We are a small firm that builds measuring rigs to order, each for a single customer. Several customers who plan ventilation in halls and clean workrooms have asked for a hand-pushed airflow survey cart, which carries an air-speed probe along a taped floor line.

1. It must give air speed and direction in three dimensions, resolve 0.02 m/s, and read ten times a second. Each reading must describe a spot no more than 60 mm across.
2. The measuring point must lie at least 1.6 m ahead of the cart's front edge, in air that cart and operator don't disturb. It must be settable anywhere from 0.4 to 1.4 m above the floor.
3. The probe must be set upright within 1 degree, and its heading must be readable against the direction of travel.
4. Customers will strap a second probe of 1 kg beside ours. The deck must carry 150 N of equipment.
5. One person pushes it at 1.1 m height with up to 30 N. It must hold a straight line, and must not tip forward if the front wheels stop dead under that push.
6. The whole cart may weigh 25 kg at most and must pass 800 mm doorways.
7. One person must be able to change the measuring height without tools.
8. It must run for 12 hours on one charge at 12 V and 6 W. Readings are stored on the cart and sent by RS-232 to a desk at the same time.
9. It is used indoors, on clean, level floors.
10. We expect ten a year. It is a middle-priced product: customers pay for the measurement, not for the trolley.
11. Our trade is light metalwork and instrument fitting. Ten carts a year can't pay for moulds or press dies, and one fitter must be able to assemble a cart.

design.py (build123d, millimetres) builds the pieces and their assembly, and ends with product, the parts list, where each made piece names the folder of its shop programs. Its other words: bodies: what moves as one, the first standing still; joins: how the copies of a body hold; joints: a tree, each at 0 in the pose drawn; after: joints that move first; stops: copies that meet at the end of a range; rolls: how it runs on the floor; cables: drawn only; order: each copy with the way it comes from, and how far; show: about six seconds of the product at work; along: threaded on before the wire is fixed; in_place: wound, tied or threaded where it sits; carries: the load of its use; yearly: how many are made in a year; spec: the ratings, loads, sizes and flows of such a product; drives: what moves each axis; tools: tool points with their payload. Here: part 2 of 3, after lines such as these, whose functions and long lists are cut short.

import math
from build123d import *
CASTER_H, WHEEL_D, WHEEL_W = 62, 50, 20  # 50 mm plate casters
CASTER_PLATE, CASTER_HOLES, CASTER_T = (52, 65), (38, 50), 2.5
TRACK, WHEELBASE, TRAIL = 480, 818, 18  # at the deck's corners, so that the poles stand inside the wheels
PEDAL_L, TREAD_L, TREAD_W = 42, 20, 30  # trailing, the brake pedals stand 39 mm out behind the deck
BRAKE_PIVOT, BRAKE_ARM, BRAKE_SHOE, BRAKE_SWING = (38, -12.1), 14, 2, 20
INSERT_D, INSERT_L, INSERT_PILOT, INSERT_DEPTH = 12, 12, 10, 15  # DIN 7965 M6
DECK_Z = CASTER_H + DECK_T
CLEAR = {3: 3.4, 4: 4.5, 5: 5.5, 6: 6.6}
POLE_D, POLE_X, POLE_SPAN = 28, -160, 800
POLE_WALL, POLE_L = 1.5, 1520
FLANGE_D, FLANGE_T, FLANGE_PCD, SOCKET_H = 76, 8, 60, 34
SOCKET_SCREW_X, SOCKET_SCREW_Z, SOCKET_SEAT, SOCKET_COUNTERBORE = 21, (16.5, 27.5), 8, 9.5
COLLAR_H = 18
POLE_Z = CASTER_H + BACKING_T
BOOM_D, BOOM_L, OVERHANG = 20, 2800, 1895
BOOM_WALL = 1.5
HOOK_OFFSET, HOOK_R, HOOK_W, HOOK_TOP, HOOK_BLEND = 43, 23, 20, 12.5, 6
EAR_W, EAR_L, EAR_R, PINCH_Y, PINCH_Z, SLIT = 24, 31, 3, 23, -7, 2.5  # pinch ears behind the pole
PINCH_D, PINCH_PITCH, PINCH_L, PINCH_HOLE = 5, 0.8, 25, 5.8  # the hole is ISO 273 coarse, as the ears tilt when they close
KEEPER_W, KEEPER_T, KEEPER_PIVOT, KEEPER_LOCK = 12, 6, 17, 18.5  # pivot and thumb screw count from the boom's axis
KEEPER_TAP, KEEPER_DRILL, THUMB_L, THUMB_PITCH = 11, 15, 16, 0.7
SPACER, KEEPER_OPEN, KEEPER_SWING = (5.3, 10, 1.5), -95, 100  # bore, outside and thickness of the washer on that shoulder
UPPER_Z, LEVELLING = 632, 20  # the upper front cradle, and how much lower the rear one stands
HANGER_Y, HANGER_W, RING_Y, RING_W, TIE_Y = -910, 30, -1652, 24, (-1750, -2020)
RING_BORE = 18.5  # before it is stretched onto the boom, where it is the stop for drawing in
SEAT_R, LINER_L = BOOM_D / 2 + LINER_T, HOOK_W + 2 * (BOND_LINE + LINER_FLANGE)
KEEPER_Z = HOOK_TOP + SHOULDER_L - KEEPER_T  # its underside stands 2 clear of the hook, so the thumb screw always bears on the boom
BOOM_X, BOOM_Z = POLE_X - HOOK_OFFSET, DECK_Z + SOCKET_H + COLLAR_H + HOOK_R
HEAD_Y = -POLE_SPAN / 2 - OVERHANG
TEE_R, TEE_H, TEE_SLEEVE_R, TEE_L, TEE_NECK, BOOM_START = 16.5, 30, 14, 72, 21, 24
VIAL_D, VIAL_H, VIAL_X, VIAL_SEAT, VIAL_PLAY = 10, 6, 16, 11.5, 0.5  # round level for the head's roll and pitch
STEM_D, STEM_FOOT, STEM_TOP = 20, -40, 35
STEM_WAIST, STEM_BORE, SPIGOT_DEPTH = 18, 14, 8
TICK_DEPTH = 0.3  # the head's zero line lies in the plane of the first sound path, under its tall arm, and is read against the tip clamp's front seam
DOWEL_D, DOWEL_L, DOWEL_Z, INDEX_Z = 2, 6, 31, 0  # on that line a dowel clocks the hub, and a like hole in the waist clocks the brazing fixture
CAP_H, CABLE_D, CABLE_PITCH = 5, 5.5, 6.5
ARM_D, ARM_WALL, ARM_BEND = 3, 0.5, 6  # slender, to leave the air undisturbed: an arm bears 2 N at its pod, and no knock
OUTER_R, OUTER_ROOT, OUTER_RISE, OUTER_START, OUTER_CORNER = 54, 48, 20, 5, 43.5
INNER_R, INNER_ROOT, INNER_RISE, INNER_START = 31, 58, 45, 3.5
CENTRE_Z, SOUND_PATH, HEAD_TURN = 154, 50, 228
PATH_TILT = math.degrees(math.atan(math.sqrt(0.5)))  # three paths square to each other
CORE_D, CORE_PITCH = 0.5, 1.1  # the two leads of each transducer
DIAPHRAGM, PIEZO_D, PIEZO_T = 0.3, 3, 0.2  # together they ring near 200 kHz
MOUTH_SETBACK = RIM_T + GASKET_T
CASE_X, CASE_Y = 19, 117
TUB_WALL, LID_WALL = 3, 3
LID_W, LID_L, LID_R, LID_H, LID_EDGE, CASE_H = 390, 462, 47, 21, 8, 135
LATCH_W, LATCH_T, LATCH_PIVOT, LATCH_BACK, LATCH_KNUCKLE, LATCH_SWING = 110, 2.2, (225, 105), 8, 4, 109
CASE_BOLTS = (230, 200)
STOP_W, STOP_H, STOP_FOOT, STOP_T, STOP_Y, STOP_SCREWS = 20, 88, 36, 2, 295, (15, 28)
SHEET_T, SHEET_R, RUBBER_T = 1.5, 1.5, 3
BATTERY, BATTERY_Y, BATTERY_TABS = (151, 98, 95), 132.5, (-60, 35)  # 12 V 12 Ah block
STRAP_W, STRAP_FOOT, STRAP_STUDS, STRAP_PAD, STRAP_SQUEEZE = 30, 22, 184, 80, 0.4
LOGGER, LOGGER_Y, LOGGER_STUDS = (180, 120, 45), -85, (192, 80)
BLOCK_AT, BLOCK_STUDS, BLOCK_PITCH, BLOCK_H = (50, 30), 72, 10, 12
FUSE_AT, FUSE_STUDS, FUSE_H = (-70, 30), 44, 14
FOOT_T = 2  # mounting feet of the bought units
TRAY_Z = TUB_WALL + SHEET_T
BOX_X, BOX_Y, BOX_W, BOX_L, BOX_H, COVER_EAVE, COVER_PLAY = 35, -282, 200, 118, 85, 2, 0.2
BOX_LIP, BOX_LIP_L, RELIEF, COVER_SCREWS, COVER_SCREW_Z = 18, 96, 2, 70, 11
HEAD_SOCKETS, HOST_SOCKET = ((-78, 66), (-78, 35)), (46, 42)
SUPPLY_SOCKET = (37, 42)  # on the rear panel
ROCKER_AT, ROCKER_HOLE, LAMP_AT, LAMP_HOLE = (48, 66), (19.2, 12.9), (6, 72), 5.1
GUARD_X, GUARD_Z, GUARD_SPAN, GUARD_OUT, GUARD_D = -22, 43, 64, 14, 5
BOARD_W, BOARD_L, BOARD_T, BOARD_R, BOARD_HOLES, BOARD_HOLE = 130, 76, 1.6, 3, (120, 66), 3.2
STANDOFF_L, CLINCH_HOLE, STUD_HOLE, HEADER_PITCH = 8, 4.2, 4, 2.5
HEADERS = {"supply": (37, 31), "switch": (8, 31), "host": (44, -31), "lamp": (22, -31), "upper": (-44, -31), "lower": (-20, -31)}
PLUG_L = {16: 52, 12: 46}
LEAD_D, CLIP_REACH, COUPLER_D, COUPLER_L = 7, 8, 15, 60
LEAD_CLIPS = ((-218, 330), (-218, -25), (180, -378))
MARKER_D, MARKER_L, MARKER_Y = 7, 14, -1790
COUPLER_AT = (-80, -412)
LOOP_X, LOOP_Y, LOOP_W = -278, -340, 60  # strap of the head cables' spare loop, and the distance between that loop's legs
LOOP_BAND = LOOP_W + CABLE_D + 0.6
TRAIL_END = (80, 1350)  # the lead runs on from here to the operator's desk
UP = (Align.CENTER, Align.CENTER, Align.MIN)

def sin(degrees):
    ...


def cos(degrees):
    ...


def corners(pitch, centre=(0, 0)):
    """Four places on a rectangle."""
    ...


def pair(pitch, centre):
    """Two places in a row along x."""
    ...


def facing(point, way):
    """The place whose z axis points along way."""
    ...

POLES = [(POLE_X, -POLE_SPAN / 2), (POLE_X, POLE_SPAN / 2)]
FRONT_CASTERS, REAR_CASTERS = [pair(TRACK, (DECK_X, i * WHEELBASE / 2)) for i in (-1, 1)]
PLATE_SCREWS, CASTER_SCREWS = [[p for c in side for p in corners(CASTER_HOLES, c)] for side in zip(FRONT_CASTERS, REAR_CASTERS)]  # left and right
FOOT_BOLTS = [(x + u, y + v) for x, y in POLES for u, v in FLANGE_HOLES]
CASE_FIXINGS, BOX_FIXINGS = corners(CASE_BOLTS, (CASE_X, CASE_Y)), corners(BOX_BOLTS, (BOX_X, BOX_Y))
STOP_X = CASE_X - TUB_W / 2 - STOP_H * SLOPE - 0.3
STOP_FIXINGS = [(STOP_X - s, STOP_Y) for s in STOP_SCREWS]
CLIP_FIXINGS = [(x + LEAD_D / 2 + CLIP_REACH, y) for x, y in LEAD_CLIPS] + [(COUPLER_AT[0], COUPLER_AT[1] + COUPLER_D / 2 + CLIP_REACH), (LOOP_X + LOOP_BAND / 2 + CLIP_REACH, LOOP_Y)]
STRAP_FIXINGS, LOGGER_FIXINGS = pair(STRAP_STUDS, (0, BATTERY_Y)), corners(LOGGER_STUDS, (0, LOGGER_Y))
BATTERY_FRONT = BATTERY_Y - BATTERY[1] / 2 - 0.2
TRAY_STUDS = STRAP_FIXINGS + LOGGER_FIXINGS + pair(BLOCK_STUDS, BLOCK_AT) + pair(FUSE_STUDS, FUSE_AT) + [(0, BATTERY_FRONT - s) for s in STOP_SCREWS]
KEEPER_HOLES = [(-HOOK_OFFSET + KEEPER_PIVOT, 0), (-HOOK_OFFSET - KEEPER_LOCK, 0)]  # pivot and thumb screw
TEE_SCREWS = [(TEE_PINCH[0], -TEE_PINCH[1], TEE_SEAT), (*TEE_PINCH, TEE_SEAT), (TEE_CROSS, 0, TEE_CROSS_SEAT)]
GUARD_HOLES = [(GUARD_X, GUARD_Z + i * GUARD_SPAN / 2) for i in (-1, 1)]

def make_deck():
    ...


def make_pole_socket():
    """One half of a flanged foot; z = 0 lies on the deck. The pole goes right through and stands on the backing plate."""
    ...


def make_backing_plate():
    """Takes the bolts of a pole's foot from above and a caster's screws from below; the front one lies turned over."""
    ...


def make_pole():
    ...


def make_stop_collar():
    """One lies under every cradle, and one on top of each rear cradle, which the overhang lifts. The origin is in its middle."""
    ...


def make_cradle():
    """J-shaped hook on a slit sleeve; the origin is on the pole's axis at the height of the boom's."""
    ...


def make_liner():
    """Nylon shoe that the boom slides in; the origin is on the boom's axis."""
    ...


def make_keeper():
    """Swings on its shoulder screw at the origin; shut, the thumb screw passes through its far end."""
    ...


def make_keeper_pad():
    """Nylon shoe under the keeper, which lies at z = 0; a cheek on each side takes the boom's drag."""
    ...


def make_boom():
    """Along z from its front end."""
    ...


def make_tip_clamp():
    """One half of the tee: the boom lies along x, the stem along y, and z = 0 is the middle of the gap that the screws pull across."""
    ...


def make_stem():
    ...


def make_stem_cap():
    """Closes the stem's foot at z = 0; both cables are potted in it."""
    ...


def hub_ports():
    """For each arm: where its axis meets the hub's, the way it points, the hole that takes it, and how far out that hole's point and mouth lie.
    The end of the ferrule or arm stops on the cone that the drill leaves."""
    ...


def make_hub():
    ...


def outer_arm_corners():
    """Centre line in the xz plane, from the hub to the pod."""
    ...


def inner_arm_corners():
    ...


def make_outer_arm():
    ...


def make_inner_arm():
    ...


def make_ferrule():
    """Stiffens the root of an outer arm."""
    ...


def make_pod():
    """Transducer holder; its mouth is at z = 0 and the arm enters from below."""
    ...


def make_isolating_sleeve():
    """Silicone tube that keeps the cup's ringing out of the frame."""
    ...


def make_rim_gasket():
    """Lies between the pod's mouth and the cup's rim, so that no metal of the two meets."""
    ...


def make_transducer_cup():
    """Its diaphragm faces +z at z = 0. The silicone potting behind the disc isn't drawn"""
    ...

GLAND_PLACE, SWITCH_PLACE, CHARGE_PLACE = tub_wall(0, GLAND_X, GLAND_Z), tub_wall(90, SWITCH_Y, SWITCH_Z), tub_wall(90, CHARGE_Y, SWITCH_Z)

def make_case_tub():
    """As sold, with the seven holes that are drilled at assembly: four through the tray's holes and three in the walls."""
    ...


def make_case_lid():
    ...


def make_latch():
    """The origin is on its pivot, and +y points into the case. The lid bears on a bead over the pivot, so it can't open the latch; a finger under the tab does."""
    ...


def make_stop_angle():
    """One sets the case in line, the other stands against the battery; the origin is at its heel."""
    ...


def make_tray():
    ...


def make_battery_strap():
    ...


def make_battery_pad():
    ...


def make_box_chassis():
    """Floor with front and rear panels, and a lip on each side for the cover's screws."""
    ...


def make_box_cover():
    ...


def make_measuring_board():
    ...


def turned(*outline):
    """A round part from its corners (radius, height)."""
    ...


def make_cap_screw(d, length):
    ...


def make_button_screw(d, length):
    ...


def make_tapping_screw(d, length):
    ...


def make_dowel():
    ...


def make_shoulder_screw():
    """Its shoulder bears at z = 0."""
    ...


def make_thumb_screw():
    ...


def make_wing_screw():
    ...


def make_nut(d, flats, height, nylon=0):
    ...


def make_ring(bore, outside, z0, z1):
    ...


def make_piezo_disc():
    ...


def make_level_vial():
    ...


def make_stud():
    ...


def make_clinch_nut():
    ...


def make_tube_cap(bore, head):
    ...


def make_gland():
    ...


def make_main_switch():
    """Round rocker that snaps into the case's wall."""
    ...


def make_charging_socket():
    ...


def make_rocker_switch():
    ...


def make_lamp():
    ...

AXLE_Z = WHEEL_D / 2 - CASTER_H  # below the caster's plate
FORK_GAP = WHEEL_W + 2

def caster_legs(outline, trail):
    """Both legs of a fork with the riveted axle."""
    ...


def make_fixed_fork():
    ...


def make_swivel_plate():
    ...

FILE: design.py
def make_swivel_fork():
    reach = BRAKE_PIVOT[0] + 8
    with BuildPart() as fork:
        with BuildSketch(Plane.XY.offset(-6.6)):
            Circle(19)
            Rectangle(FORK_GAP + 4, reach, align=(Align.CENTER, Align.MIN))
            Circle(4.05, mode=Mode.SUBTRACT)
        extrude(amount=-2.4)
        add(caster_legs([(-13, -9), (reach, -9), (reach, -16)], TRAIL))
        with Locations(facing((0, *BRAKE_PIVOT), (1, 0, 0))):
            Cylinder(1.5, FORK_GAP)
    return fork.part


def make_brake_pedal():
    """The origin is on its pivot; pressed down by BRAKE_SWING, its shoe meets the tread."""
    to_axle = Vector(TRAIL - BRAKE_PIVOT[0], AXLE_Z - BRAKE_PIVOT[1])
    spread = math.degrees(math.acos((to_axle.length**2 + BRAKE_ARM**2 - (WHEEL_D / 2 + BRAKE_SHOE) ** 2) / (2 * to_axle.length * BRAKE_ARM)))
    shoe = (to_axle.normalized() * BRAKE_ARM).rotate(Axis.Z, spread + BRAKE_SWING)
    with BuildPart() as pedal:
        with BuildSketch(Plane.YZ):
            Circle(3)
            Polygon((0, 0), (shoe.X - 1.5, shoe.Y), (shoe.X + 1.5, shoe.Y), (12, -1), (PEDAL_L - TREAD_L, -5), (PEDAL_L - TREAD_L, -2.5), (8, 3.1), (2, 3.1), align=None)
            with Locations(shoe):
                Circle(BRAKE_SHOE)
            Circle(1.55, mode=Mode.SUBTRACT)
        extrude(amount=FORK_GAP / 2 - 0.2, both=True)
        with BuildSketch(Plane.XY.offset(-5)):
            with Locations((0, PEDAL_L - TREAD_L / 2)):
                RectangleRounded(TREAD_W, TREAD_L, 4)
        extrude(amount=2.5)
    return pedal.part


def make_wheel():
    r, w, hub = WHEEL_D / 2, WHEEL_W / 2, FORK_GAP / 2 - 0.2
    with BuildPart() as wheel:
        with BuildSketch(Plane.XZ) as half:
            side = [(3.05, hub), (9.5, hub), (10.5, w - 3), (17, w - 3), (18, w), (r, w)]
            Polygon(*[(x, -z) for x, z in side], *side[::-1], align=None)
            fillet(half.vertices().group_by(Axis.X)[-1], 4)
        revolve(axis=Axis.Z)
    return wheel.part


def make_battery():
    with BuildPart() as battery:
        with BuildSketch():
            RectangleRounded(*BATTERY[:2], 4)
        extrude(amount=BATTERY[2])
        with Locations(*[(BATTERY_TABS[0], i * BATTERY_TABS[1], BATTERY[2]) for i in (-1, 1)]):
            Box(6.3, 0.8, 6, align=UP)
    return battery.part


def footed(size, holes, width):
    """A block on a mounting foot."""
    with BuildPart() as unit:
        with BuildSketch():
            RectangleRounded(2 * holes[1][0] + 11, width, 2)
            with Locations(*holes):
                Circle(CLEAR[4] / 2, mode=Mode.SUBTRACT)
        extrude(amount=FOOT_T)
        with BuildSketch():
            RectangleRounded(*size[:2], 2)
        extrude(amount=size[2])
    return unit.part


def make_logger():
    with BuildPart() as logger:
        add(footed(LOGGER, corners(LOGGER_STUDS), LOGGER[1]))
        with Locations((0, -15, LOGGER[2])):
            Box(110, 50, 2, mode=Mode.SUBTRACT)  # display
        with Locations((40, LOGGER[1] / 2, 20)):
            Box(40, 16, 12)  # supply and RS-232 terminals
    return logger.part


def make_terminal_block():
    with BuildPart() as block:
        add(footed((6 * BLOCK_PITCH + 1, 22, BLOCK_H - 2), pair(BLOCK_STUDS, (0, 0)), 22))
        with GridLocations(BLOCK_PITCH, 0, 7, 1):
            Box(1, 18, BLOCK_H + 3, align=UP)
        with GridLocations(BLOCK_PITCH, 10, 6, 2):
            Cylinder(3.3, BLOCK_H, align=UP)
    return block.part


def make_fuse_holder():
    with BuildPart() as holder:
        add(footed((32, 14, FUSE_H), pair(FUSE_STUDS, (0, 0)), 14))
        with GridLocations(24, 0, 2, 1):
            Box(4.8, 0.8, FUSE_H + 5, align=UP)
    return holder.part


def make_panel_socket(d):
    """Round screw-locked socket; the panel's face is z = 0, and a key clocks the plug."""
    r = d / 2
    with BuildPart() as socket:
        add(turned((0, -15), (r - 3, -15), (r - 3, -11), (r, -11), (r, 0), (r + 2, 0), (r + 2, 2), (r, 2), (r, 10), (r - 1.5, 10), (r - 1.5, 3), (0, 3)))
        with Locations((0, r - 1.5, 3)):
            Box(1.4, 2, 7, align=UP)
    return socket.part


def make_plug(d):
    """As it sits on its socket."""
    r, end = d / 2, PLUG_L[d]
    with BuildPart() as plug:
        add(turned((0, 3), (r - 1.6, 3), (r - 1.6, 10), (r, 10), (r, 4), (r + 2, 4), (r + 2, 15), (r + 0.5, 16), (r + 0.5, end - 16), (4.5, end), (0, end)))
        with Locations((0, r - 1.5, 3)):
            Box(1.6, 2.2, 7, align=UP, mode=Mode.SUBTRACT)
    return plug.part


def make_line_coupler():
    r, end = COUPLER_D / 2, COUPLER_L / 2
    return turned((0, -end), (4.5, -end), (r - 1, 10 - end), (r - 1, -8), (r, -7), (r, 7), (r - 1, 8), (r - 1, end - 10), (4.5, end), (0, end))


def make_guard():
    """Bow handle that shields the plugs; its feet stand on z = 0."""
    x = GUARD_SPAN / 2
    with BuildPart() as guard:
        with BuildLine():
            FilletPolyline((-x, 0, 0), (-x, 0, GUARD_OUT), (x, 0, GUARD_OUT), (x, 0, 0), radius=6)
        with BuildSketch():
            with Locations((-x, 0)):
                Circle(GUARD_D / 2)
        sweep()
        with GridLocations(GUARD_SPAN, 0, 2, 1):
            Cylinder(1.5, 7, align=UP, mode=Mode.SUBTRACT)
    return guard.part


def make_clip(d):
    """P-clip round something of that size along y; its screw is on the +x side. Drawn shut, with its two legs as one"""
    with BuildPart() as clip:
        with BuildSketch(Plane.XZ):
            with Locations((0, d / 2 + 1)):
                Circle(d / 2 + 1)
            Rectangle(d / 2 + CLIP_REACH + 5, 2, align=(Align.MIN, Align.MIN))
            with Locations((0, d / 2 + 1)):
                Circle(d / 2, mode=Mode.SUBTRACT)
        extrude(amount=5, both=True)
        with Locations((d / 2 + CLIP_REACH, 0)):
            Hole(2)
    return clip.part


def make_loop_strap():
    """Band round both legs of the head cables' spare loop, along y; its screw is on the +x side."""
    h = CABLE_PITCH + CABLE_D + 0.6
    with BuildPart() as band:
        with BuildSketch(Plane.XZ):
            with Locations((0, h / 2 + 1)):
                RectangleRounded(LOOP_BAND + 2, h + 2, 2)
            Rectangle(LOOP_BAND / 2 + CLIP_REACH + 5, 2, align=(Align.MIN, Align.MIN))
            with Locations((0, h / 2 + 1)):
                RectangleRounded(LOOP_BAND, h, 1, mode=Mode.SUBTRACT)
        extrude(amount=10, both=True)
        with Locations((LOOP_BAND / 2 + CLIP_REACH, 0)):
            Hole(2)
    return band.part


TIED_Z = -BOOM_D / 2 - CABLE_D / 2 - 0.5  # the two cables under the boom


def make_strap(width, play):
    """Band round the boom and both cables, along y."""
    with BuildPart() as strap:
        with BuildSketch(Plane.XZ):
            for grow, mode in ((play + 1, Mode.ADD), (play, Mode.SUBTRACT)):
                Circle(BOOM_D / 2 + grow, mode=mode)
                with Locations((0, TIED_Z + 2)):
                    RectangleRounded(CABLE_PITCH + CABLE_D + 0.6 + 2 * (grow - play), CABLE_D + 4.6 + 2 * (grow - play), 2 + grow - play, mode=mode)
        extrude(amount=width / 2, both=True)
    return strap.part


# ---------------------------------------------------------------- places

ON_DECK, UNDER_DECK = Pos(0, 0, DECK_Z), Pos(0, 0, CASTER_H)
FLIP, TO_X, TO_Y = Rot(180, 0, 0), Rot(0, 90, 0), Rot(-90, 0, 0)
RESTS = [Pos(x, y, z) for (x, y), z in zip(2 * POLES, (BOOM_Z, BOOM_Z, UPPER_Z, UPPER_Z - LEVELLING))]  # front and rear below, front and rear above
HOOKS = [rest * Pos(-HOOK_OFFSET, 0, 0) for rest in RESTS]
COLLARS = [rest * Pos(0, 0, -HOOK_R - COLLAR_H / 2) * Rot(0, 180, 0) for rest in RESTS]  # turned over, so that their wings clear the cradle's
TOP_COLLARS = [rest * Pos(0, 0, HOOK_TOP + COLLAR_H / 2) for rest in RESTS[1::2]]
KEPT = [RESTS[0], RESTS[1], RESTS[3]]  # the upper front cradle is only ever pushed down, and has no keeper
KEEPER_TURNS = (0, 0, KEEPER_OPEN)
KEEPERS = [rest * Pos(*KEEPER_HOLES[0], KEEPER_Z) * Rot(0, 0, turn) for rest, turn in zip(KEPT, KEEPER_TURNS)]
THUMB_SCREWS = [rest * Pos(*KEEPER_HOLES[1], KEEPER_Z + KEEPER_T) for rest in KEPT]  # that of the open keeper is parked in its thread
SOCKET_HALVES = [ON_DECK * Pos(*p) * Rot(0, 0, turn) for p in POLES for turn in (0, 180)]
WING_SCREW = Pos(EAR_W / 2, PINCH_Y, 0) * TO_X * Rot(0, 0, 90)
TIP = Pos(BOOM_X, HEAD_Y, BOOM_Z)
TEE = TIP * Plane(origin=(0, 0, 0), x_dir=(0, 1, 0), z_dir=(-1, 0, 0)).location
HEAD = TIP * Rot(0, 0, HEAD_TURN)
OUTER_ARMS, INNER_ARMS = [[HEAD * Rot(0, 0, turn + 120 * k) for k in range(3)] for turn in (0, 180)]
FACES = [arm * Pos(0, 0, CENTRE_Z) * Rot(0, -90 - side * PATH_TILT, 0) * Pos(0, 0, -SOUND_PATH / 2) for arms, side in ((OUTER_ARMS, 1), (INNER_ARMS, -1)) for arm in arms]
CASE, BOX = ON_DECK * Pos(CASE_X, CASE_Y, 0), ON_DECK * Pos(BOX_X, BOX_Y, 0)
TRAY = CASE * Pos(0, 0, TRAY_Z)
HINGES = [CASE * Rot(0, 0, turn) * Pos(0, -LATCH_PIVOT[0], LATCH_PIVOT[1]) for turn in (0, 180)]
COVER_FIXINGS = [BOX * facing((i * BOX_W / 2, y, z), (i, 0, 0)) for i in (-1, 1) for y, z in pair(COVER_SCREWS, (0, COVER_SCREW_Z))]


def panel(at, side=-1):
    """A place on the interface box's front (-1) or rear (1) panel, z pointing out."""
    return BOX * Pos(at[0], side * BOX_L / 2, at[1]) * Rot(-90 * side, 0, 0)


HEAD_PORTS, DATA_PORTS = [panel(p) for p in HEAD_SOCKETS], [panel(HOST_SOCKET), panel(SUPPLY_SOCKET, 1)]
BEHIND = Pos(0, 0, -SHEET_T) * FLIP
BATTERY_FACES = [Pos(0, 0, BATTERY[2]), *[Pos(i * BATTERY[0] / 2, 0, BATTERY[2] / 2) * Rot(0, i * 90, 0) for i in (-1, 1)]]
COUPLER = ON_DECK * Pos(*COUPLER_AT, COUPLER_D / 2 + 1) * TO_X
MARKERS = [facing((30, -397, 131), (-2, -5, 3)), facing((26, -397, 111), (-2, -5, 2)), facing((BOOM_X - CABLE_PITCH / 2, MARKER_Y, BOOM_Z + TIED_Z - 4), (0, 8, 1))]

if __name__ == "__main__":
    socket, backing, pole, collar, cradle, liner = make_pole_socket(), make_backing_plate(), make_pole(), make_stop_collar(), make_cradle(), make_liner()
    keeper, keeper_pad, tee, latch, stop_angle = make_keeper(), make_keeper_pad(), make_tip_clamp(), make_latch(), make_stop_angle()
    outer_arm, inner_arm, ferrule, pod, sleeve, cup = make_outer_arm(), make_inner_arm(), make_ferrule(), make_pod(), make_isolating_sleeve(), make_transducer_cup()
    fixed_fork, swivel_plate, swivel_fork, pedal, wheel = make_fixed_fork(), make_swivel_plate(), make_swivel_fork(), make_brake_pedal(), make_wheel()
    gasket, socket_screw, spacer = make_rim_gasket(), make_cap_screw(5, 20), make_ring(*SPACER[:2], 0, SPACER[2])
    insert, piezo, marker = make_ring(6, INSERT_D, 0, INSERT_L), make_piezo_disc(), make_ring(CABLE_D, MARKER_D, -MARKER_L / 2, MARKER_L / 2)
    caster_screw, plate_screw, deck_bolt, case_bolt, box_bolt, small_screw = [make_button_screw(*size) for size in ((6, 16), (6, 8), (6, 25), (6, 35), (4, 30), (3, 6))]
    lock_nut, small_lock_nut, nut = make_nut(6, 10, 5.2, 1.8), make_nut(4, 7, 3.2, 1.8), make_nut(4, 7, 3.2)
    washer, small_washer, standoff = make_ring(6.4, 12, 0, 1.6), make_ring(4.3, 9, 0, 0.8), make_ring(3, CLINCH_HOLE, 0, STANDOFF_L)
    wing_screw, thumb_screw, keeper_screw, pinch_screw = make_wing_screw(), make_thumb_screw(), make_shoulder_screw(), make_cap_screw(4, 20)
    wood_screw, stud, clinch_nut = make_tapping_screw(3.5, 13), make_stud(), make_clinch_nut()
    pole_cap, tie, clip, battery_pad = make_tube_cap(POLE_D - 2 * POLE_WALL, POLE_D + 4), make_strap(5, 0), make_clip(LEAD_D), make_battery_pad()
    head_socket, head_plug, head_nut = make_panel_socket(16), make_plug(16), make_nut(16, 24, 8)
    data_socket, data_plug, data_nut = make_panel_socket(12), make_plug(12), make_nut(12, 18, 6)

    assembly = Compound(children=[
        UNDER_DECK * make_deck(),  # Deck-1
        *[UNDER_DECK * Pos(*p) * insert for p in CASTER_SCREWS],  # Deck insert
        *[UNDER_DECK * Pos(*p) * fixed_fork for p in FRONT_CASTERS],  # Fixed fork
        *[UNDER_DECK * Pos(*p, AXLE_Z) * TO_X * wheel for p in FRONT_CASTERS],  # Front wheel
        *[UNDER_DECK * Pos(*p) * swivel_plate for p in REAR_CASTERS],  # Swivel plate
        *[UNDER_DECK * Pos(*p) * swivel_fork for p in REAR_CASTERS],  # Swivel fork
        *[UNDER_DECK * Pos(*p) * Pos(0, TRAIL, AXLE_Z) * TO_X * wheel for p in REAR_CASTERS],  # Rear wheel
        *[UNDER_DECK * Pos(*p) * Pos(0, *BRAKE_PIVOT) * pedal for p in REAR_CASTERS],  # Brake pedal
        *[UNDER_DECK * Pos(*p, -CASTER_T) * FLIP * caster_screw for p in CASTER_SCREWS],  # Caster screw
        *[UNDER_DECK * Pos(*p, -CASTER_T) * FLIP * plate_screw for p in PLATE_SCREWS],  # Plate screw
        *[place * socket for place in SOCKET_HALVES],  # Pole socket
        *[place * backing for place in (Pos(*POLES[0], POLE_Z) * FLIP, UNDER_DECK * Pos(*POLES[1]))],  # Backing plate
        *[ON_DECK * Pos(*p, FLANGE_T) * deck_bolt for p in FOOT_BOLTS],  # Foot bolt
        *[Pos(*p, POLE_Z) * pole for p in POLES],  # Pole
        *[Pos(*p, POLE_Z + POLE_L) * pole_cap for p in POLES],  # Pole cap
        *[place * Pos(SOCKET_SCREW_X, SOCKET_SEAT, z) * TO_Y * socket_screw for place in SOCKET_HALVES for z in SOCKET_SCREW_Z],  # Socket screw
        *[place * collar for place in COLLARS],  # Stop collar
        *[place * collar for place in TOP_COLLARS],  # Top collar
        *[place * WING_SCREW * wing_screw for place in COLLARS + TOP_COLLARS],  # Collar screw
        *[place * cradle for place in RESTS],  # Cradle
        *[place * liner for place in HOOKS],  # Liner
        *[place * Pos(0, 0, PINCH_Z) * WING_SCREW * wing_screw for place in RESTS],  # Wing screw
        *[place * keeper for place in KEEPERS],  # Keeper
        *[place * Pos(-KEEPER_PIVOT, 0, 0) * keeper_pad for place in KEEPERS],  # Keeper pad
        *[place * Pos(*KEEPER_HOLES[0], HOOK_TOP) * spacer for place in KEPT],  # Keeper washer
        *[place * thumb_screw for place in THUMB_SCREWS],  # Thumb screw
        *[place * Pos(*KEEPER_HOLES[0], HOOK_TOP) * keeper_screw for place in KEPT],  # Keeper screw
        TIP * Pos(0, BOOM_START, 0) * TO_Y * make_boom(),  # Boom-1
        TIP * Pos(0, BOOM_START + BOOM_L, 0) * TO_Y * make_tube_cap(BOOM_D - 2 * BOOM_WALL, BOOM_D + 4),  # Boom cap-1
        Pos(BOOM_X, HANGER_Y, BOOM_Z) * make_strap(HANGER_W, 0.3),  # Cable hanger-1
        Pos(BOOM_X, RING_Y, BOOM_Z) * TO_Y * make_ring(RING_BORE, BOOM_D + 3, -RING_W / 2, RING_W / 2),  # Stop ring-1
        *[Pos(BOOM_X, y, BOOM_Z) * tie for y in TIE_Y],  # Cable tie
        *[TEE * Rot(turn, 0, 0) * tee for turn in (0, 180)],  # Tip clamp
        *[TEE * Pos(*p) * pinch_screw for p in TEE_SCREWS[:2]],  # Pinch screw
        TEE * Pos(*TEE_SCREWS[2]) * make_cap_screw(4, 30),  # Cross screw-1
        *[TEE * FLIP * Pos(*p) * nut for p in TEE_SCREWS],  # Clamp nut
        TIP * Pos(0, VIAL_X, VIAL_SEAT) * make_level_vial(),  # Level vial-1
        HEAD * make_stem(),  # Stem-1
        TIP * Pos(0, 0, STEM_FOOT) * make_stem_cap(),  # Stem cap-1
        HEAD * make_hub(),  # Hub-1
        HEAD * Pos(STEM_D / 2 - TICK_DEPTH - DOWEL_L, 0, DOWEL_Z) * TO_X * make_dowel(),  # Hub dowel-1
        *[place * outer_arm for place in OUTER_ARMS],  # Outer arm
        *[place * inner_arm for place in INNER_ARMS],  # Inner arm
        *[HEAD * facing(root + way * OUTER_START, way) * ferrule for root, way, *_ in hub_ports()[:3]],  # Ferrule
        *[face * Pos(0, 0, -MOUTH_SETBACK) * pod for face in FACES],  # Pod
        *[face * Pos(0, 0, -MOUTH_SETBACK) * sleeve for face in FACES],  # Isolating sleeve
        *[face * Pos(0, 0, -MOUTH_SETBACK) * gasket for face in FACES],  # Rim gasket
        *[face * cup for face in FACES],  # Transducer cup
        *[face * Pos(0, 0, -DIAPHRAGM) * piezo for face in FACES],  # Piezo disc
        CASE * make_case_tub(),  # Case tub-1
        CASE * Pos(0, 0, CASE_H) * make_case_lid(),  # Case lid-1
        *[place * latch for place in HINGES],  # Latch
        CASE * GLAND_PLACE * make_gland(),  # Gland-1
        CASE * GLAND_PLACE * Pos(0, 0, -TUB_WALL) * FLIP * make_nut(16, 22, 5),  # Gland nut-1
        CASE * SWITCH_PLACE * make_main_switch(),  # Main switch-1
        CASE * CHARGE_PLACE * make_charging_socket(),  # Charging socket-1
        CASE * CHARGE_PLACE * Pos(0, 0, -TUB_WALL) * FLIP * make_nut(8, 13, 4),  # Charging socket nut-1
        *[place * stop_angle for place in (ON_DECK * Pos(STOP_X, STOP_Y, 0), TRAY * Pos(0, BATTERY_FRONT, 0) * Rot(0, 0, 90))],  # Stop angle
        *[ON_DECK * Pos(*p, STOP_T) * wood_screw for p in STOP_FIXINGS + CLIP_FIXINGS],  # Deck screw
        CASE * Pos(0, 0, TUB_WALL) * make_tray(),  # Tray-1
        *[CASE * Pos(*p, TUB_WALL) * stud for p in TRAY_STUDS],  # Tray stud
        *[TRAY * Pos(*p, SHEET_T if p in STRAP_FIXINGS else FOOT_T) * small_lock_nut for p in TRAY_STUDS],  # Tray nut
        *[TRAY * Pos(*p) * case_bolt for p in corners(CASE_BOLTS)],  # Case bolt
        *[UNDER_DECK * Pos(*p) * FLIP * washer for p in CASE_FIXINGS],  # Case washer
        *[UNDER_DECK * Pos(*p, -1.6) * FLIP * lock_nut for p in CASE_FIXINGS],  # Case nut
        TRAY * Pos(0, BATTERY_Y, 0) * make_battery(),  # Battery-1
        TRAY * Pos(0, BATTERY_Y, 0) * make_battery_strap(),  # Battery strap-1
        *[TRAY * Pos(0, BATTERY_Y, 0) * face * Pos(0, 0, -STRAP_SQUEEZE) * battery_pad for face in BATTERY_FACES],  # Battery pad
        TRAY * Pos(0, LOGGER_Y, 0) * make_logger(),  # Logger-1
        TRAY * Pos(*BLOCK_AT) * make_terminal_block(),  # Terminal block-1
        TRAY * Pos(*FUSE_AT) * make_fuse_holder(),  # Fuse holder-1
        BOX * make_box_chassis(),  # Box chassis-1
        BOX * make_box_cover(),  # Box cover-1
        *[place * Pos(0, 0, -2 * SHEET_T - COVER_PLAY) * FLIP * clinch_nut for place in COVER_FIXINGS],  # Clinch nut
        *[place * small_screw for place in COVER_FIXINGS],  # Cover screw
        *[ON_DECK * Pos(*p, SHEET_T) * box_bolt for p in BOX_FIXINGS],  # Box bolt
        *[UNDER_DECK * Pos(*p) * FLIP * small_washer for p in BOX_FIXINGS],  # Box washer
        *[UNDER_DECK * Pos(*p, -0.8) * FLIP * small_lock_nut for p in BOX_FIXINGS],  # Box nut
        *[BOX * Pos(*p) * standoff for p in corners(BOARD_HOLES)],  # Standoff
        BOX * Pos(0, 0, STANDOFF_L) * make_measuring_board(),  # Measuring board-1
        *[BOX * Pos(*p, STANDOFF_L + BOARD_T) * small_screw for p in corners(BOARD_HOLES)],  # Board screw
        *[place * head_socket for place in HEAD_PORTS],  # Head socket
        *[place * BEHIND * head_nut for place in HEAD_PORTS],  # Head socket nut
        *[place * head_plug for place in HEAD_PORTS],  # Head plug
        *[place * data_socket for place in DATA_PORTS],  # Data socket
        *[place * BEHIND * data_nut for place in DATA_PORTS],  # Data socket nut
        *[place * data_plug for place in DATA_PORTS],  # Data plug
        panel(ROCKER_AT) * make_rocker_switch(),  # Instrument switch-1
        panel(LAMP_AT) * Pos(0, 0, -SHEET_T - 1) * make_lamp(),  # Run lamp-1
        panel((GUARD_X, GUARD_Z)) * Rot(0, 0, 90) * make_guard(),  # Plug guard-1
        *[panel(p) * BEHIND * small_screw for p in GUARD_HOLES],  # Guard screw
        *[ON_DECK * Pos(*p) * clip for p in LEAD_CLIPS],  # Lead clip
        ON_DECK * Pos(*COUPLER_AT) * Rot(0, 0, 90) * make_clip(COUPLER_D),  # Coupler clip-1
        ON_DECK * Pos(LOOP_X, LOOP_Y, 0) * make_loop_strap(),  # Loop strap-1
        COUPLER * make_line_coupler(),  # Line coupler-1
        *[place * marker for place in MARKERS],  # Cable marker
    ])


# ---------------------------------------------------------------- wiring


def at(place, x=0, y=0, z=0):
    return tuple((place * Pos(x, y, z)).position)


def way(place, x=0, y=0, z=1):
    return tuple(Vector(at(place, x, y, z)) - place.position)


def end(place, x, y, z, sense):
    """A cable's point on a place, running with (1) or against (-1) that place's z."""
    return (*at(place, x, y, z), *way(place, z=sense))


def cable(d, finish, *runs):
    """Each run is a body and its points; a point of six numbers brings its own direction."""
    stations = [(body, Vector(p[:3]), p[3:]) for body, *points in runs for p in points]
    through = []
    for k, (body, p, given) in enumerate(stations):
        heading = Vector(given) if given else (p - stations[k - 1][1]).normalized() + (stations[k + 1][1] - p).normalized()
        through.append([body, [round(v, 2) for v in p], [round(v, 3) for v in heading.normalized()]])
    return {"d": d, "finish": finish, "through": through}


def transducer_lead(k, side):
    """Signal (1) or return (-1): from a piezo disc through its arm, the hub and the stem into the sheath of a head cable."""
    outer, y = k < 3, side * CORE_PITCH / 2
    arm = (OUTER_ARMS + INNER_ARMS)[k] * Pos(0, y, 0)
    line = FilletPolyline(*(outer_arm_corners() if outer else inner_arm_corners())[::-1], radius=ARM_BEND).wire()
    inside = [(*at(arm, *(e @ t)), *way(arm, *(e % t))) for e in line.order_edges() for t in (0, 0.5)] + [(*at(arm, *(line @ 1)), *way(arm, *(line % 1)))]
    root, rise, out, r, z = (OUTER_ROOT, OUTER_RISE, 4, 2, OUTER_ROOT - 1.2) if outer else (INNER_ROOT, INNER_RISE, 2.2, 0.9, INNER_ROOT)
    inside.append((*at(arm, out * cos(rise), 0, root + out * sin(rise)), *way(arm, -cos(rise), 0, -sin(rise))))
    sheath = TIP * Pos((-1 if outer else 1) * CABLE_PITCH / 2, 0, 0) * Rot(0, 0, HEAD_TURN + (0 if outer else 180) + 120 * k)
    return cable(CORE_D, "white plastic" if side > 0 else "black plastic",
                 ("head", end(FACES[k], 0, y, -DIAPHRAGM - PIEZO_T, -1), *inside, end(arm, r, 0, z, -1), end(arm, r, 0, 10, -1), end(sheath, 1.6, y, SHEATH_Z, -1)))


def earth_wire(side):
    """Brazed to the hub with the frame, and soldered to the braid of a head cable."""
    return cable(0.8, "green plastic", ("head", end(TIP, side * 5, 0, STEM_TOP - SPIGOT_DEPTH, -1), end(TIP, side * 5.8, 0, 0, -1), end(TIP, side * 5.8, 0, SHEATH_Z, -1)))


def head_cable(k, loop):
    """From the stem along the boom, through the spare loop on the deck and the bight beside the box to its plug."""
    x, tied = BOOM_X + (k - 0.5) * CABLE_PITCH, BOOM_Z + TIED_Z
    through = lambda y, half: [(x, y + i * half, tied, 0, 1, 0) for i in (-1, 1)]
    marked = lambda place: [end(place, 0, 0, i * MARKER_L / 2, 1) for i in (-1, 1)]
    foot, (z0, z1, z2) = BOOM_Z + STEM_FOOT - CAP_H, CURLS[k]
    return cable(CABLE_D, "dark grey rubber",
                 ("head", (x, HEAD_Y, BOOM_Z + SHEATH_Z, 0, 0, -1), (x, HEAD_Y, foot - 2, 0, 0, -1)),
                 ("boom", (x, -2262, 73), (x, -2215, 70), (x, -2158, 85 + 4 * k), (x, -2105, 110 + 10 * k), *through(TIE_Y[1], 8), (x, -1900, 131 - 3 * k),
                  *(marked(MARKERS[2]) if k == 0 else []), *through(TIE_Y[0], 8), (x, -1604, 116), (x, -1400, 86 + 3 * k), (x, -1160, 82 + 3 * k), (x, -1063, 108 + 8 * k)),
                 ("hanger", *through(HANGER_Y, HANGER_W / 2 + 3)),
                 ("frame", *loop, *[(x, y, DECK_Z + LYING + (1 - k) * CABLE_PITCH, u, v, 0) for x, y, u, v in BIGHT],
                  (38, -366, z0), *marked(MARKERS[k]), (-14, -434, z1, -1, 0, 0), (-43, -406, z2, 0, 1, 0), end(HEAD_PORTS[k], 0, 0, PLUG_L[16], -1)))

def box_wire(d, finish, start, header, over, pin=0):
    """From the back of a panel part to its plug on the board; a single wire goes to the left (-1) or right (1) pin."""
    x, y = HEADERS[header]
    return cable(d, finish, ("frame", start, (*at(BOX, *over[:3]), *over[3:]), end(BOX, x + pin * HEADER_PITCH / 2, y, STANDOFF_L + BOARD_T, -1)))


def way_x(k):
    return BLOCK_AT[0] + (k - 2.5) * BLOCK_PITCH


def terminal(k, row, sense):
    return end(TRAY, way_x(k), BLOCK_AT[1] + 5 * row, BLOCK_H, sense)


def supply_core(k, finish):
    """From the supply lead's sheath to a way of the terminal block."""
    x, y, z = Vector(SHEATH_END) + Vector(0, 1.3 if k % 2 else -1.3, 1.3 if k < 2 else -1.3)
    return cable(1.2, finish, ("frame", (*at(TRAY, x, y, z), -1, 0, 0), (*at(TRAY, way_x(k) + 12, y, z), -1, 0, 0), terminal(k, 1, -1)))


def logger_wire(k, finish):
    """From a way of the terminal block to the logger's terminal in line with it."""
    return cable(1.4, finish, ("frame", terminal(k, -1, 1), at(TRAY, way_x(k), 4, 44), end(TRAY, way_x(k), LOGGER_Y + LOGGER[1] / 2 + 5, 26, -1)))


def battery_tab(side):
    return end(TRAY, BATTERY_TABS[0], BATTERY_Y + side * BATTERY_TABS[1], BATTERY[2] + 6, 1)


def fuse_tab(side, sense):
    return end(TRAY, FUSE_AT[0] + 12 * side, FUSE_AT[1], FUSE_H + 5, sense)


SHEATH_Z, LYING, ON_BOARDS = STEM_FOOT + SPIGOT_DEPTH + 4, CABLE_D / 2 + 0.3, DECK_Z + LEAD_D / 2 + 1
SHEATH_END, WAYS = (84, 35, 30), ("red plastic", "black plastic", "white plastic", "green plastic")  # 12 V, 0 V, RS-232 out and in
# The spare loop lies on the deck's left side, clear of wheels and cradles; its strap is opened by hand when the boom goes up
LOOP_ROUTE = [(LOOP_X - LOOP_W / 2, -430, 0, 1), (LOOP_X - LOOP_W / 2, -260, 0, 1), (LOOP_X, -230, 1, 0), (LOOP_X + LOOP_W / 2, -260, 0, -1), (LOOP_X + LOOP_W / 2, -420, 0, -1)]
SPARE_LOOPS = [
    [*come, *[(x, y, DECK_Z + 1 + LYING + (1 - k) * CABLE_PITCH, u, v, 0) for x, y, u, v in LOOP_ROUTE], *leave]
    for k, (come, leave) in enumerate((
        ([(-222, -800, 126), (-268, -640, 108), (-302, -510, 97)],
         [(-225, -490, 98), (-150, -545, 113), (-50, -570, 130), (12, -520, 138), (22, -450, 120), (42, -394, 97)]),
        ([(-212, -800, 117), (-262, -640, 97), (-302, -510, 88)],
         [(-225, -490, 88), (-150, -545, 101), (-48, -566, 114), (18, -510, 122), (27, -450, 108), (46, -396, 90)]),
    ))
]
# The rest of the 1.5 m that each head cable needs at full height and reach lies beside the box
BIGHT = [(85, -363, 1, 0), (120, -363, 1, 0), (156, -332, 0.3, 1), (193, -230, 0, 1), (168, -205, -1, 0), (143, -230, 0, -1), (143, -330, 0, -1), (118, -355, -1, 0), (62, -355, -1, 0)]
CURLS = [(104, 145, 146), (92, 117, 115)]  # heights on the way from the bight to each plug

# Supply: one rail of 12 V from the 12 Ah battery, through the 2 A fuse and the main switch to the terminal block; 0.5 A in all.
#   The charging socket (13.7 V, 1.5 A at most) lies between the fuse and the main switch, so it charges with the rig off.
#   The logger takes 12 V and RS-232 from the block. The supply lead takes 12 V and RS-232 from the block to the rear data socket.
#   In the interface box the instrument switch feeds the measuring board (0.1 A, fused at 0.25 A). The burst driver and the multiplexers run
#   on 12 V; through 5 V the board makes 3.3 V for the processor, the run lamp, the amplifiers, the comparator and the RS-232 driver.
# Sensors: the three upper transducers reach the board by one head cable, the three lower ones by the other. Each head cable has three
#   coaxial lines inside a braid, and so has the lead from its socket to the board. In the head the steel arms and stem screen the leads.
# Earth: each cup lies on its return lead through the disc's front electrode. The hub is wired to both braids, which the plugs' metal shells
#   take to the bare chassis; the board's ground meets the chassis at its four standoffs.
# The trailing lead takes a second RS-232 port from the front data socket to the operator's desk. No axis has a motor.
# A cable of several cores that ends in a plug is drawn as one line, and the plugs on the board are left out
CABLES = [
    *[transducer_lead(k, side) for k in range(6) for side in (1, -1)],
    *[earth_wire(side) for side in (-1, 1)],
    *[head_cable(k, loop) for k, loop in enumerate(SPARE_LOOPS)],
    cable(LEAD_D, "black rubber", ("frame", (*TRAIL_END, LEAD_D / 2, -0.2, -1, 0), (30, 1150, 5), (-25, 985, 16), (-100, 770, 44), (-170, 560, 78), (-200, 455, ON_BOARDS),
                                   *[(x, y + i * 8, ON_BOARDS, 0, -1, 0) for x, y in LEAD_CLIPS[:1] for i in (1, -1)], (-224, 210, ON_BOARDS), (-232, 85, ON_BOARDS),
                                   *[(x, y + i * 8, ON_BOARDS, 0, -1, 0) for x, y in LEAD_CLIPS[1:2] for i in (1, -1)], (-216, -200, ON_BOARDS), (-208, -350, 87), (-197, -406, 95),
                                   (-168, -426, 96), (-137, -420, 95.5), end(COUPLER, 0, 0, -COUPLER_L / 2, 1))),
    cable(LEAD_D, "black rubber", ("frame", end(COUPLER, 0, 0, COUPLER_L / 2, 1), (0, -415, ON_BOARDS), (55, -428, ON_BOARDS), (92, -458, ON_BOARDS), (118, -486, 69), (150, -505, 62), (187, -510, 67),
                                   (213, -482, 80), (206, -446, 86), (187, -414, ON_BOARDS), *[(x, y + i * 8, ON_BOARDS, 0, 1, 0) for x, y in LEAD_CLIPS[2:] for i in (-1, 1)],
                                   (158, -347, 98, -1, 0, 0.4), (135, -372, 110, 0, -1, 0.3), (129, -406, 117), (105, -426, 121, -1, 0, 0), (81, -402, 122, 0, 1, 0), end(DATA_PORTS[0], 0, 0, PLUG_L[12], -1))),
    cable(LEAD_D, "black rubber", ("frame", (*at(TRAY, *SHEATH_END), 1, 0, 0), (*at(TRAY, 118, 0, 30), 0, -1, 0), at(TRAY, 116, -140, 30), end(CASE * GLAND_PLACE, 0, 0, -12, 1),
                                   end(CASE * GLAND_PLACE, 0, 0, 26, 1), end(DATA_PORTS[1], 0, 0, PLUG_L[12], -1))),
    cable(2, "red plastic", ("frame", battery_tab(-1), at(TRAY, -64, 90, 111), at(TRAY, -72, 72, 104), at(TRAY, -80, 42, 55), fuse_tab(-1, -1))),
    cable(2, "red plastic", ("frame", fuse_tab(1, 1), at(TRAY, -35, 36, 52), at(TRAY, 90, 52, 64), end(CASE * SWITCH_PLACE, 4.5, 0, -20, 1))),
    cable(2, "red plastic", ("frame", end(CASE * SWITCH_PLACE, -4.5, 0, -20, -1), at(TRAY, 100, 32, 56), at(TRAY, 38, 38, 48), terminal(0, 1, -1))),
    cable(2, "black plastic", ("frame", battery_tab(1), at(TRAY, -52, 162, 111), at(TRAY, -10, 125, 110), at(TRAY, 22, 78, 100), at(TRAY, 33, 48, 55), terminal(1, 1, -1))),
    cable(1.4, "red plastic", ("frame", end(CASE * CHARGE_PLACE, 2, 0, -13, -1), at(TRAY, 125, 0, 66), at(TRAY, 60, 22, 70), at(TRAY, -36, 26, 56), fuse_tab(1, -1))),
    cable(1.4, "black plastic", ("frame", end(CASE * CHARGE_PLACE, -2, 0, -13, -1), at(TRAY, 100, -4, 56), at(TRAY, 50, 18, 48), terminal(1, -1, -1))),
    *[wire(k, finish) for wire in (supply_core, logger_wire) for k, finish in enumerate(WAYS)],
    box_wire(4, "grey plastic", end(HEAD_PORTS[0], 0, 0, -15, -1), "upper", (-60, -8, 52)),
    box_wire(4, "grey plastic", end(HEAD_PORTS[1], 0, 0, -15, -1), "lower", (-50, -20, 38)),
    box_wire(3, "grey plastic", end(DATA_PORTS[0], 0, 0, -15, -1), "host", (*HEADERS["host"], 29, 0, 0, -1)),
    box_wire(3, "grey plastic", end(DATA_PORTS[1], 0, 0, -15, -1), "supply", (*HEADERS["supply"], 29, 0, 0, -1)),
    box_wire(1.4, "red plastic", end(panel(ROCKER_AT), 3.5, 0, -17, -1), "switch", (30, 10, 52), 1),
    box_wire(1.4, "orange plastic", end(panel(ROCKER_AT), -3.5, 0, -17, -1), "switch", (18, 6, 48), -1),
    box_wire(1, "red plastic", end(panel(LAMP_AT), 1.25, 0, -SHEET_T - 5, -1), "lamp", (16, -35, 55), 1),
    box_wire(1, "black plastic", end(panel(LAMP_AT), -1.25, 0, -SHEET_T - 5, -1), "lamp", (11, -35, 52), -1),
]

# ---------------------------------------------------------------- product


def copies(name, *numbers):
    """Copies by number; a single number n means the first n."""
    return [f"{name}-{k}" for k in (range(1, numbers[0] + 1) if len(numbers) == 1 else numbers)]


def made(name, material, finish, **more):
    return {name: {"folder": name.lower().replace(" ", "_"), "material": material, "finish": finish, **more}}


def bought(names, what, **more):
    return {name: {"bought": what, **more} for name in names.split(", ")}


def thread(male, d, pitch, z0, z1, x=0):
    return {"male": male, "d": d, "pitch": pitch, "from": [x, 0, z0], "to": [x, 0, z1]}


def put(names, come, travel, **more):
    return {"put": [names] if isinstance(names, str) else names, "from": list(come), "travel": travel, **more}


def group(name, first, *steps):
    return {"group": name, "steps": [{"put": [first] if isinstance(first, str) else first}, *steps]}


def joint(name, kind, on, moves, point, axis, span=None, **more):
    return {"name": name, "type": kind, "on": on, "moves": moves, "at": list(point), "axis": list(axis), **({"range": span} if span else {}), **more}


def raised(joints, height=None):
    """Those slides raised by so much, or as far as they go."""
    return {name: SLIDES[name][3] if height is None else height for name in joints}


def thumb_screws(turn):
    """Those of both lower keepers, turned back by so much."""
    return {f"{name} thumb screw": turn for name in ENDS}


ABOVE, BELOW, LEFT, RIGHT, FRONT, REAR = (0, 0, 1), (0, 0, -1), (-1, 0, 0), (1, 0, 0), (0, -1, 0), (0, 1, 0)
ALUMINIUM, SHEET, STAINLESS, STEEL, RUBBER = "aluminium 6061-T6", "aluminium 5052-H32", "stainless steel 304", "mild steel S235", "rubber NBR"
IVORY, BRIGHT = "#d9d0b0 paint", "stainless steel"
SIDES, ENDS = ("left", "right"), ("front", "rear")
FIXED, SWIVEL = "fixed plate caster 50 mm, 40 kg, ball-bearing polyurethane wheel", "swivel plate caster 50 mm with brake, 40 kg, ball-bearing polyurethane wheel"
CASE_UNIT = "storage box 460 x 390 x 135, PP, with ribbed lid and a snap latch at each end"
FRONT_TRAVEL = POLE_Z + POLE_L - UPPER_Z - HOOK_TOP
REAR_TRAVEL = FRONT_TRAVEL + LEVELLING - COLLAR_H
FRONT_DROP = UPPER_Z - HOOK_R - COLLAR_H - BOOM_Z - HOOK_TOP
REAR_DROP = FRONT_DROP - LEVELLING - COLLAR_H
LIFT = REAR_DROP + REAR_TRAVEL
# What slides on the poles, from the top down: its clamp, its pole, its range, and what it meets below and above.
# A cradle stops on its collar, and goes lower once that is lowered
SLIDES = {
    "upper top collar": ("Top collar-2", 2, 0, REAR_TRAVEL, "Cradle-4", "Pole cap-2"),
    "rear rest": ("Cradle-4", 2, 0, REAR_TRAVEL, "Stop collar-4", "Top collar-2"),
    "rear collar": ("Stop collar-4", 2, -REAR_DROP, REAR_TRAVEL, "Top collar-1", "Cradle-4"),
    "front rest": ("Cradle-3", 1, 0, FRONT_TRAVEL, "Stop collar-3", "Pole cap-1"),
    "front collar": ("Stop collar-3", 1, -FRONT_DROP, FRONT_TRAVEL, "Cradle-1", "Cradle-3"),
    "lower top collar": ("Top collar-1", 2, 0, LIFT, "Cradle-2", "Stop collar-4"),
    "boom height": ("Cradle-2", 2, 0, LIFT, "Stop collar-2", "Top collar-1"),
    "lower rear collar": ("Stop collar-2", 2, 0, LIFT, "Pole socket-3", "Cradle-2"),
    "lower front collar": ("Stop collar-1", 1, 0, LIFT, "Pole socket-1", "Cradle-1"),
}
UPPER_SLIDES, LOWER_SLIDES = list(SLIDES)[:5], list(SLIDES)[5:]
KEEPER_NAMES = (*ENDS, "upper")
EASED, SCREW_OUT = 180, 360 * math.ceil(THUMB_L / THUMB_PITCH)  # a thumb screw as the boom slides, and clear of its keeper
HEAD_ZERO = 270 - HEAD_TURN  # the head's zero line then stands at the tip clamp's front seam, and its first path lies along the track
HANGER_TRAVEL = HANGER_Y - RING_Y - (HANGER_W + RING_W) / 2
DRAW_IN = POLES[0][1] - LINER_L / 2 - (RING_Y + RING_W / 2 + HANGER_W)
RUN_OUT = HEAD_Y + BOOM_START + BOOM_L - POLES[1][1] - LINER_L / 2

product = {
    "name": "Airflow survey cart",
    "yearly": 10,
    "pieces": {
        **made("Deck", "plywood", "pine"),
        **made("Pole socket", ALUMINIUM, IVORY),
        **made("Backing plate", STEEL, "zinc steel"),
        **made("Pole", STEEL, IVORY),
        **made("Stop collar", ALUMINIUM, "#8a6a3c aluminium"),
        **made("Top collar", ALUMINIUM, "#d9d0b0 aluminium", folder="stop_collar"),
        **made("Cradle", ALUMINIUM, IVORY),
        **made("Liner", "PA12", "black plastic"),
        **made("Keeper", SHEET, IVORY),
        **made("Keeper pad", "PA12", "black plastic"),
        **made("Boom", STAINLESS, BRIGHT),
        **made("Tip clamp", "PA12", "black plastic"),
        **made("Stem", STAINLESS, BRIGHT),
        **made("Stem cap", "ABS", "light grey plastic"),
        **made("Hub", STAINLESS, BRIGHT),
        **made("Outer arm", STAINLESS, BRIGHT),
        **made("Inner arm", STAINLESS, BRIGHT),
        **made("Ferrule", STAINLESS, BRIGHT),
        **made("Pod", STAINLESS, BRIGHT),
        **made("Isolating sleeve", "silicone", "white rubber"),
        **made("Rim gasket", RUBBER, "black rubber"),
        **made("Transducer cup", ALUMINIUM, "aluminium"),
        **made("Stop angle", SHEET, "white paint"),
        **made("Tray", SHEET, "aluminium"),
        **made("Battery strap", SHEET, "black paint"),
        **made("Battery pad", RUBBER, "black rubber"),
        **made("Box chassis", SHEET, "aluminium"),
        **made("Box cover", SHEET, "#c9ced2 paint"),
        **made("Measuring board", "FR4", "green"),
        **bought("Case tub", CASE_UNIT, material="PP", finish="#16302f plastic"),
        **bought("Latch", CASE_UNIT, material="PP", finish="#b3261e plastic"),
        **bought("Case lid", CASE_UNIT, material="PP", finish="#66747f plastic"),
        **bought("Fixed fork", FIXED, material="steel", finish="zinc steel"),
        **bought("Front wheel", FIXED, material="polyurethane", finish="dark grey rubber", grams=45),
        **bought("Swivel plate, Swivel fork, Brake pedal", SWIVEL, material="steel", finish="zinc steel"),
        **bought("Rear wheel", SWIVEL, material="polyurethane", finish="dark grey rubber", grams=45),
        **bought("Deck insert", "screw-in wood insert DIN 7965 M6x12", material="steel", finish="zinc steel", threads=[thread(True, INSERT_D, -4, 0, INSERT_L), thread(False, 6, 1, 0, INSERT_L)]),
        **bought("Caster screw", "ISO7380 M6x16"),
        **bought("Plate screw", "ISO7380 M6x8"),
        **bought("Foot bolt", "ISO7380 M6x25"),
        **bought("Case bolt", "ISO7380 M6x35"),
        **bought("Case nut", "ISO7040 M6"),
        **bought("Case washer", "ISO7089 M6"),
        **bought("Box bolt", "ISO7380 M4x30"),
        **bought("Box washer", "ISO7089 M4"),
        **bought("Box nut, Tray nut", "ISO10511 M4"),
        **bought("Socket screw", "ISO4762 M5x20"),
        **bought("Hub dowel", "ISO2338 2x6", material="stainless steel", finish=BRIGHT),
        **bought("Wing screw, Collar screw", "wing screw DIN 316 M5x25", material="steel", finish="zinc steel", threads=[thread(True, PINCH_D, PINCH_PITCH, 0, -PINCH_L)]),
        **bought("Thumb screw", "knurled thumb screw DIN 653 M4x16", material="steel", finish="zinc steel", threads=[thread(True, 4, THUMB_PITCH, 0, -THUMB_L)]),
        **bought("Keeper screw", "socket shoulder screw ISO 7379 M4x8, shoulder 5 x 8", material="stainless steel", finish=BRIGHT, threads=[thread(True, 4, 0.7, 0, -8)]),
        **bought("Keeper washer", "nylon spacer washer 5.3 x 10 x 1.5", material="PA6", finish="white plastic"),
        **bought("Level vial", "round spirit level 10 x 6, 30 minutes of arc", material="acrylic", finish="#2f6b48 plastic"),
        **bought("Pinch screw", "ISO4762 M4x20", finish="blackened steel"),
        **bought("Cross screw", "ISO4762 M4x30", finish="blackened steel"),
        **bought("Clamp nut", "ISO4032 M4", finish="blackened steel"),
        **bought("Tray stud", "STUD M4x10"),
        **bought("Clinch nut", "CLINCH M3"),
        **bought("Standoff", "STANDOFF M3x8"),
        **bought("Cover screw, Board screw, Guard screw", "ISO7380 M3x6"),
        **bought("Deck screw", "TAPPING 3.5x13"),
        **bought("Pole cap", "end plug for 28 x 1.5 frame pipe", material="ABS", finish="#d9d0b0 plastic"),
        **bought("Boom cap", "end plug for 20 x 1.5 tube", material="ABS", finish="#5f8f8a plastic"),
        **bought("Stop ring", "rubber sleeve for 20 mm tube, 18.5 bore, 24 long, 60 Shore A", material="rubber", finish="#3f9f9f rubber"),
        **bought("Cable hanger", "hook-and-loop cable strap 30 mm", material="PA6", finish="#b08560 plastic", flexible=True),
        **bought("Cable tie", "nylon cable tie 5 mm", material="PA6", finish="black plastic", flexible=True),
        **bought("Cable marker", "marker sleeve for 5.5 mm cable", material="PVC", finish="#c9b93a plastic"),
        **bought("Lead clip", "nylon P-clip 7 mm", material="PA6", finish="#c0605a plastic"),
        **bought("Coupler clip", "cushioned P-clip 15 mm", material="steel", finish="zinc steel"),
        **bought("Loop strap", "hook-and-loop cable strap 20 mm with screw hole", material="PA6", finish="#b08560 plastic", flexible=True),
        **bought("Piezo disc", "piezo ceramic disc 3 x 0.2 with wrap-around electrode, 200 kHz on its diaphragm", material="ceramic", finish="silver", grams=0.01),
        **bought("Gland", "GLAND M16", finish="black plastic"),
        **bought("Gland nut", "gland locknut M16x1.5", material="PA6", finish="black plastic", threads=[thread(False, 16, 1.5, 0, 5)]),
        **bought("Main switch", "round rocker switch 20 mm, 12 V 10 A, snap-in", material="PA6", finish="black plastic", grams=5),
        **bought("Charging socket", "JACK 5.5x2.1"),
        **bought("Charging socket nut", "ISO4035 M8x1"),
        **bought("Instrument switch", "SWITCH rocker"),
        **bought("Run lamp", "LED 5", finish="green"),
        **bought("Battery", "sealed lead-acid battery 12 V 12 Ah", material="ABS", finish="black plastic", grams=3900),
        **bought("Logger", "serial data logger 12 V 4 W, RS-232, memory card", material="steel", finish="grey paint", grams=1100),
        **bought("Terminal block", "barrier terminal block 6-way 15 A", material="PA6", finish="black plastic", grams=45),
        **bought("Fuse holder", "fuse holder 5 x 20 with 2 A fuse", material="PA6", finish="black plastic", grams=12),
        # The locking rings of the plugs turn on their bodies; each plug is drawn as one piece
        **bought("Head socket", "panel socket M16, 6-pin, keyed, screened", material="brass", finish="nickel", grams=14, threads=[thread(True, 16, 1, -11, 0), thread(True, 16, 1, 2, 10)]),
        **bought("Data socket", "panel socket M12, 8-pin, A-coded, 2 A", material="brass", finish="nickel", grams=10, threads=[thread(True, 12, 1, -11, 0), thread(True, 12, 1, 2, 10)]),
        **bought("Head plug", "cable plug M16, 6-pin, keyed, metal shell with screen clamp", material="brass", finish="black paint", grams=40, threads=[thread(False, 16, 1, 4, 10)]),
        **bought("Data plug", "cable plug M12, 8-pin, A-coded, 2 A", material="PA6", finish="black plastic", grams=18, threads=[thread(False, 12, 1, 4, 10)]),
        **bought("Head socket nut", "ISO4035 M16x1"),
        **bought("Data socket nut", "ISO4035 M12x1"),
        **bought("Line coupler", "in-line plug and socket M12, mated", material="PA6", finish="black plastic", grams=35),
        **bought("Plug guard", "bow handle 64 mm, M3", material="brass", finish="dark grey paint", threads=[thread(False, 3, 0.5, 0, 7, x) for x, _ in pair(GUARD_SPAN, (0, 0))]),
    },
    "bodies": {
        "frame": ["Deck-1"],
        **{f"{side} front wheel": [f"Front wheel-{k}"] for k, side in enumerate(SIDES, 1)},
        **{f"{side} swivel": [f"Swivel fork-{k}"] for k, side in enumerate(SIDES, 1)},
        **{f"{side} rear wheel": [f"Rear wheel-{k}"] for k, side in enumerate(SIDES, 1)},
        **{f"{side} brake": [f"Brake pedal-{k}"] for k, side in enumerate(SIDES, 1)},
        "carriage": [c for name in ("Cradle", "Liner", "Wing screw", "Keeper screw", "Keeper washer") for c in copies(name, 2)],
        "front rest": ["Cradle-3", "Liner-3", "Wing screw-3"],
        "rear rest": ["Cradle-4", "Liner-4", "Wing screw-4", "Keeper screw-3", "Keeper washer-3"],
        **{f"{name} collar": [f"Stop collar-{k}", f"Collar screw-{k}"] for k, name in enumerate(("lower front", "lower rear", *ENDS), 1)},
        **{f"{name} top collar": [f"Top collar-{k}", f"Collar screw-{k + 4}"] for k, name in enumerate(("lower", "upper"), 1)},
        **{f"{name} keeper": [f"Keeper-{k}", f"Keeper pad-{k}"] for k, name in enumerate(KEEPER_NAMES, 1)},
        **{f"{name} thumb screw": [f"Thumb screw-{k}"] for k, name in enumerate(KEEPER_NAMES, 1)},
        "boom": ["Boom-1", "Boom cap-1", "Stop ring-1", "Cross screw-1", "Level vial-1", "Cable marker-3",
                 *copies("Cable tie", 2), *copies("Tip clamp", 2), *copies("Pinch screw", 2), *copies("Clamp nut", 3)],
        "hanger": ["Cable hanger-1"],
        "head": ["Stem-1", "Stem cap-1", "Hub-1", "Hub dowel-1", *[c for name in ("Outer arm", "Inner arm", "Ferrule") for c in copies(name, 3)],
                 *[c for name in ("Pod", "Isolating sleeve", "Rim gasket", "Transducer cup", "Piezo disc") for c in copies(name, 6)]],
        "lid": ["Case lid-1"],
        **{f"{side} latch": [f"Latch-{k}"] for k, side in enumerate(ENDS, 1)},
    },
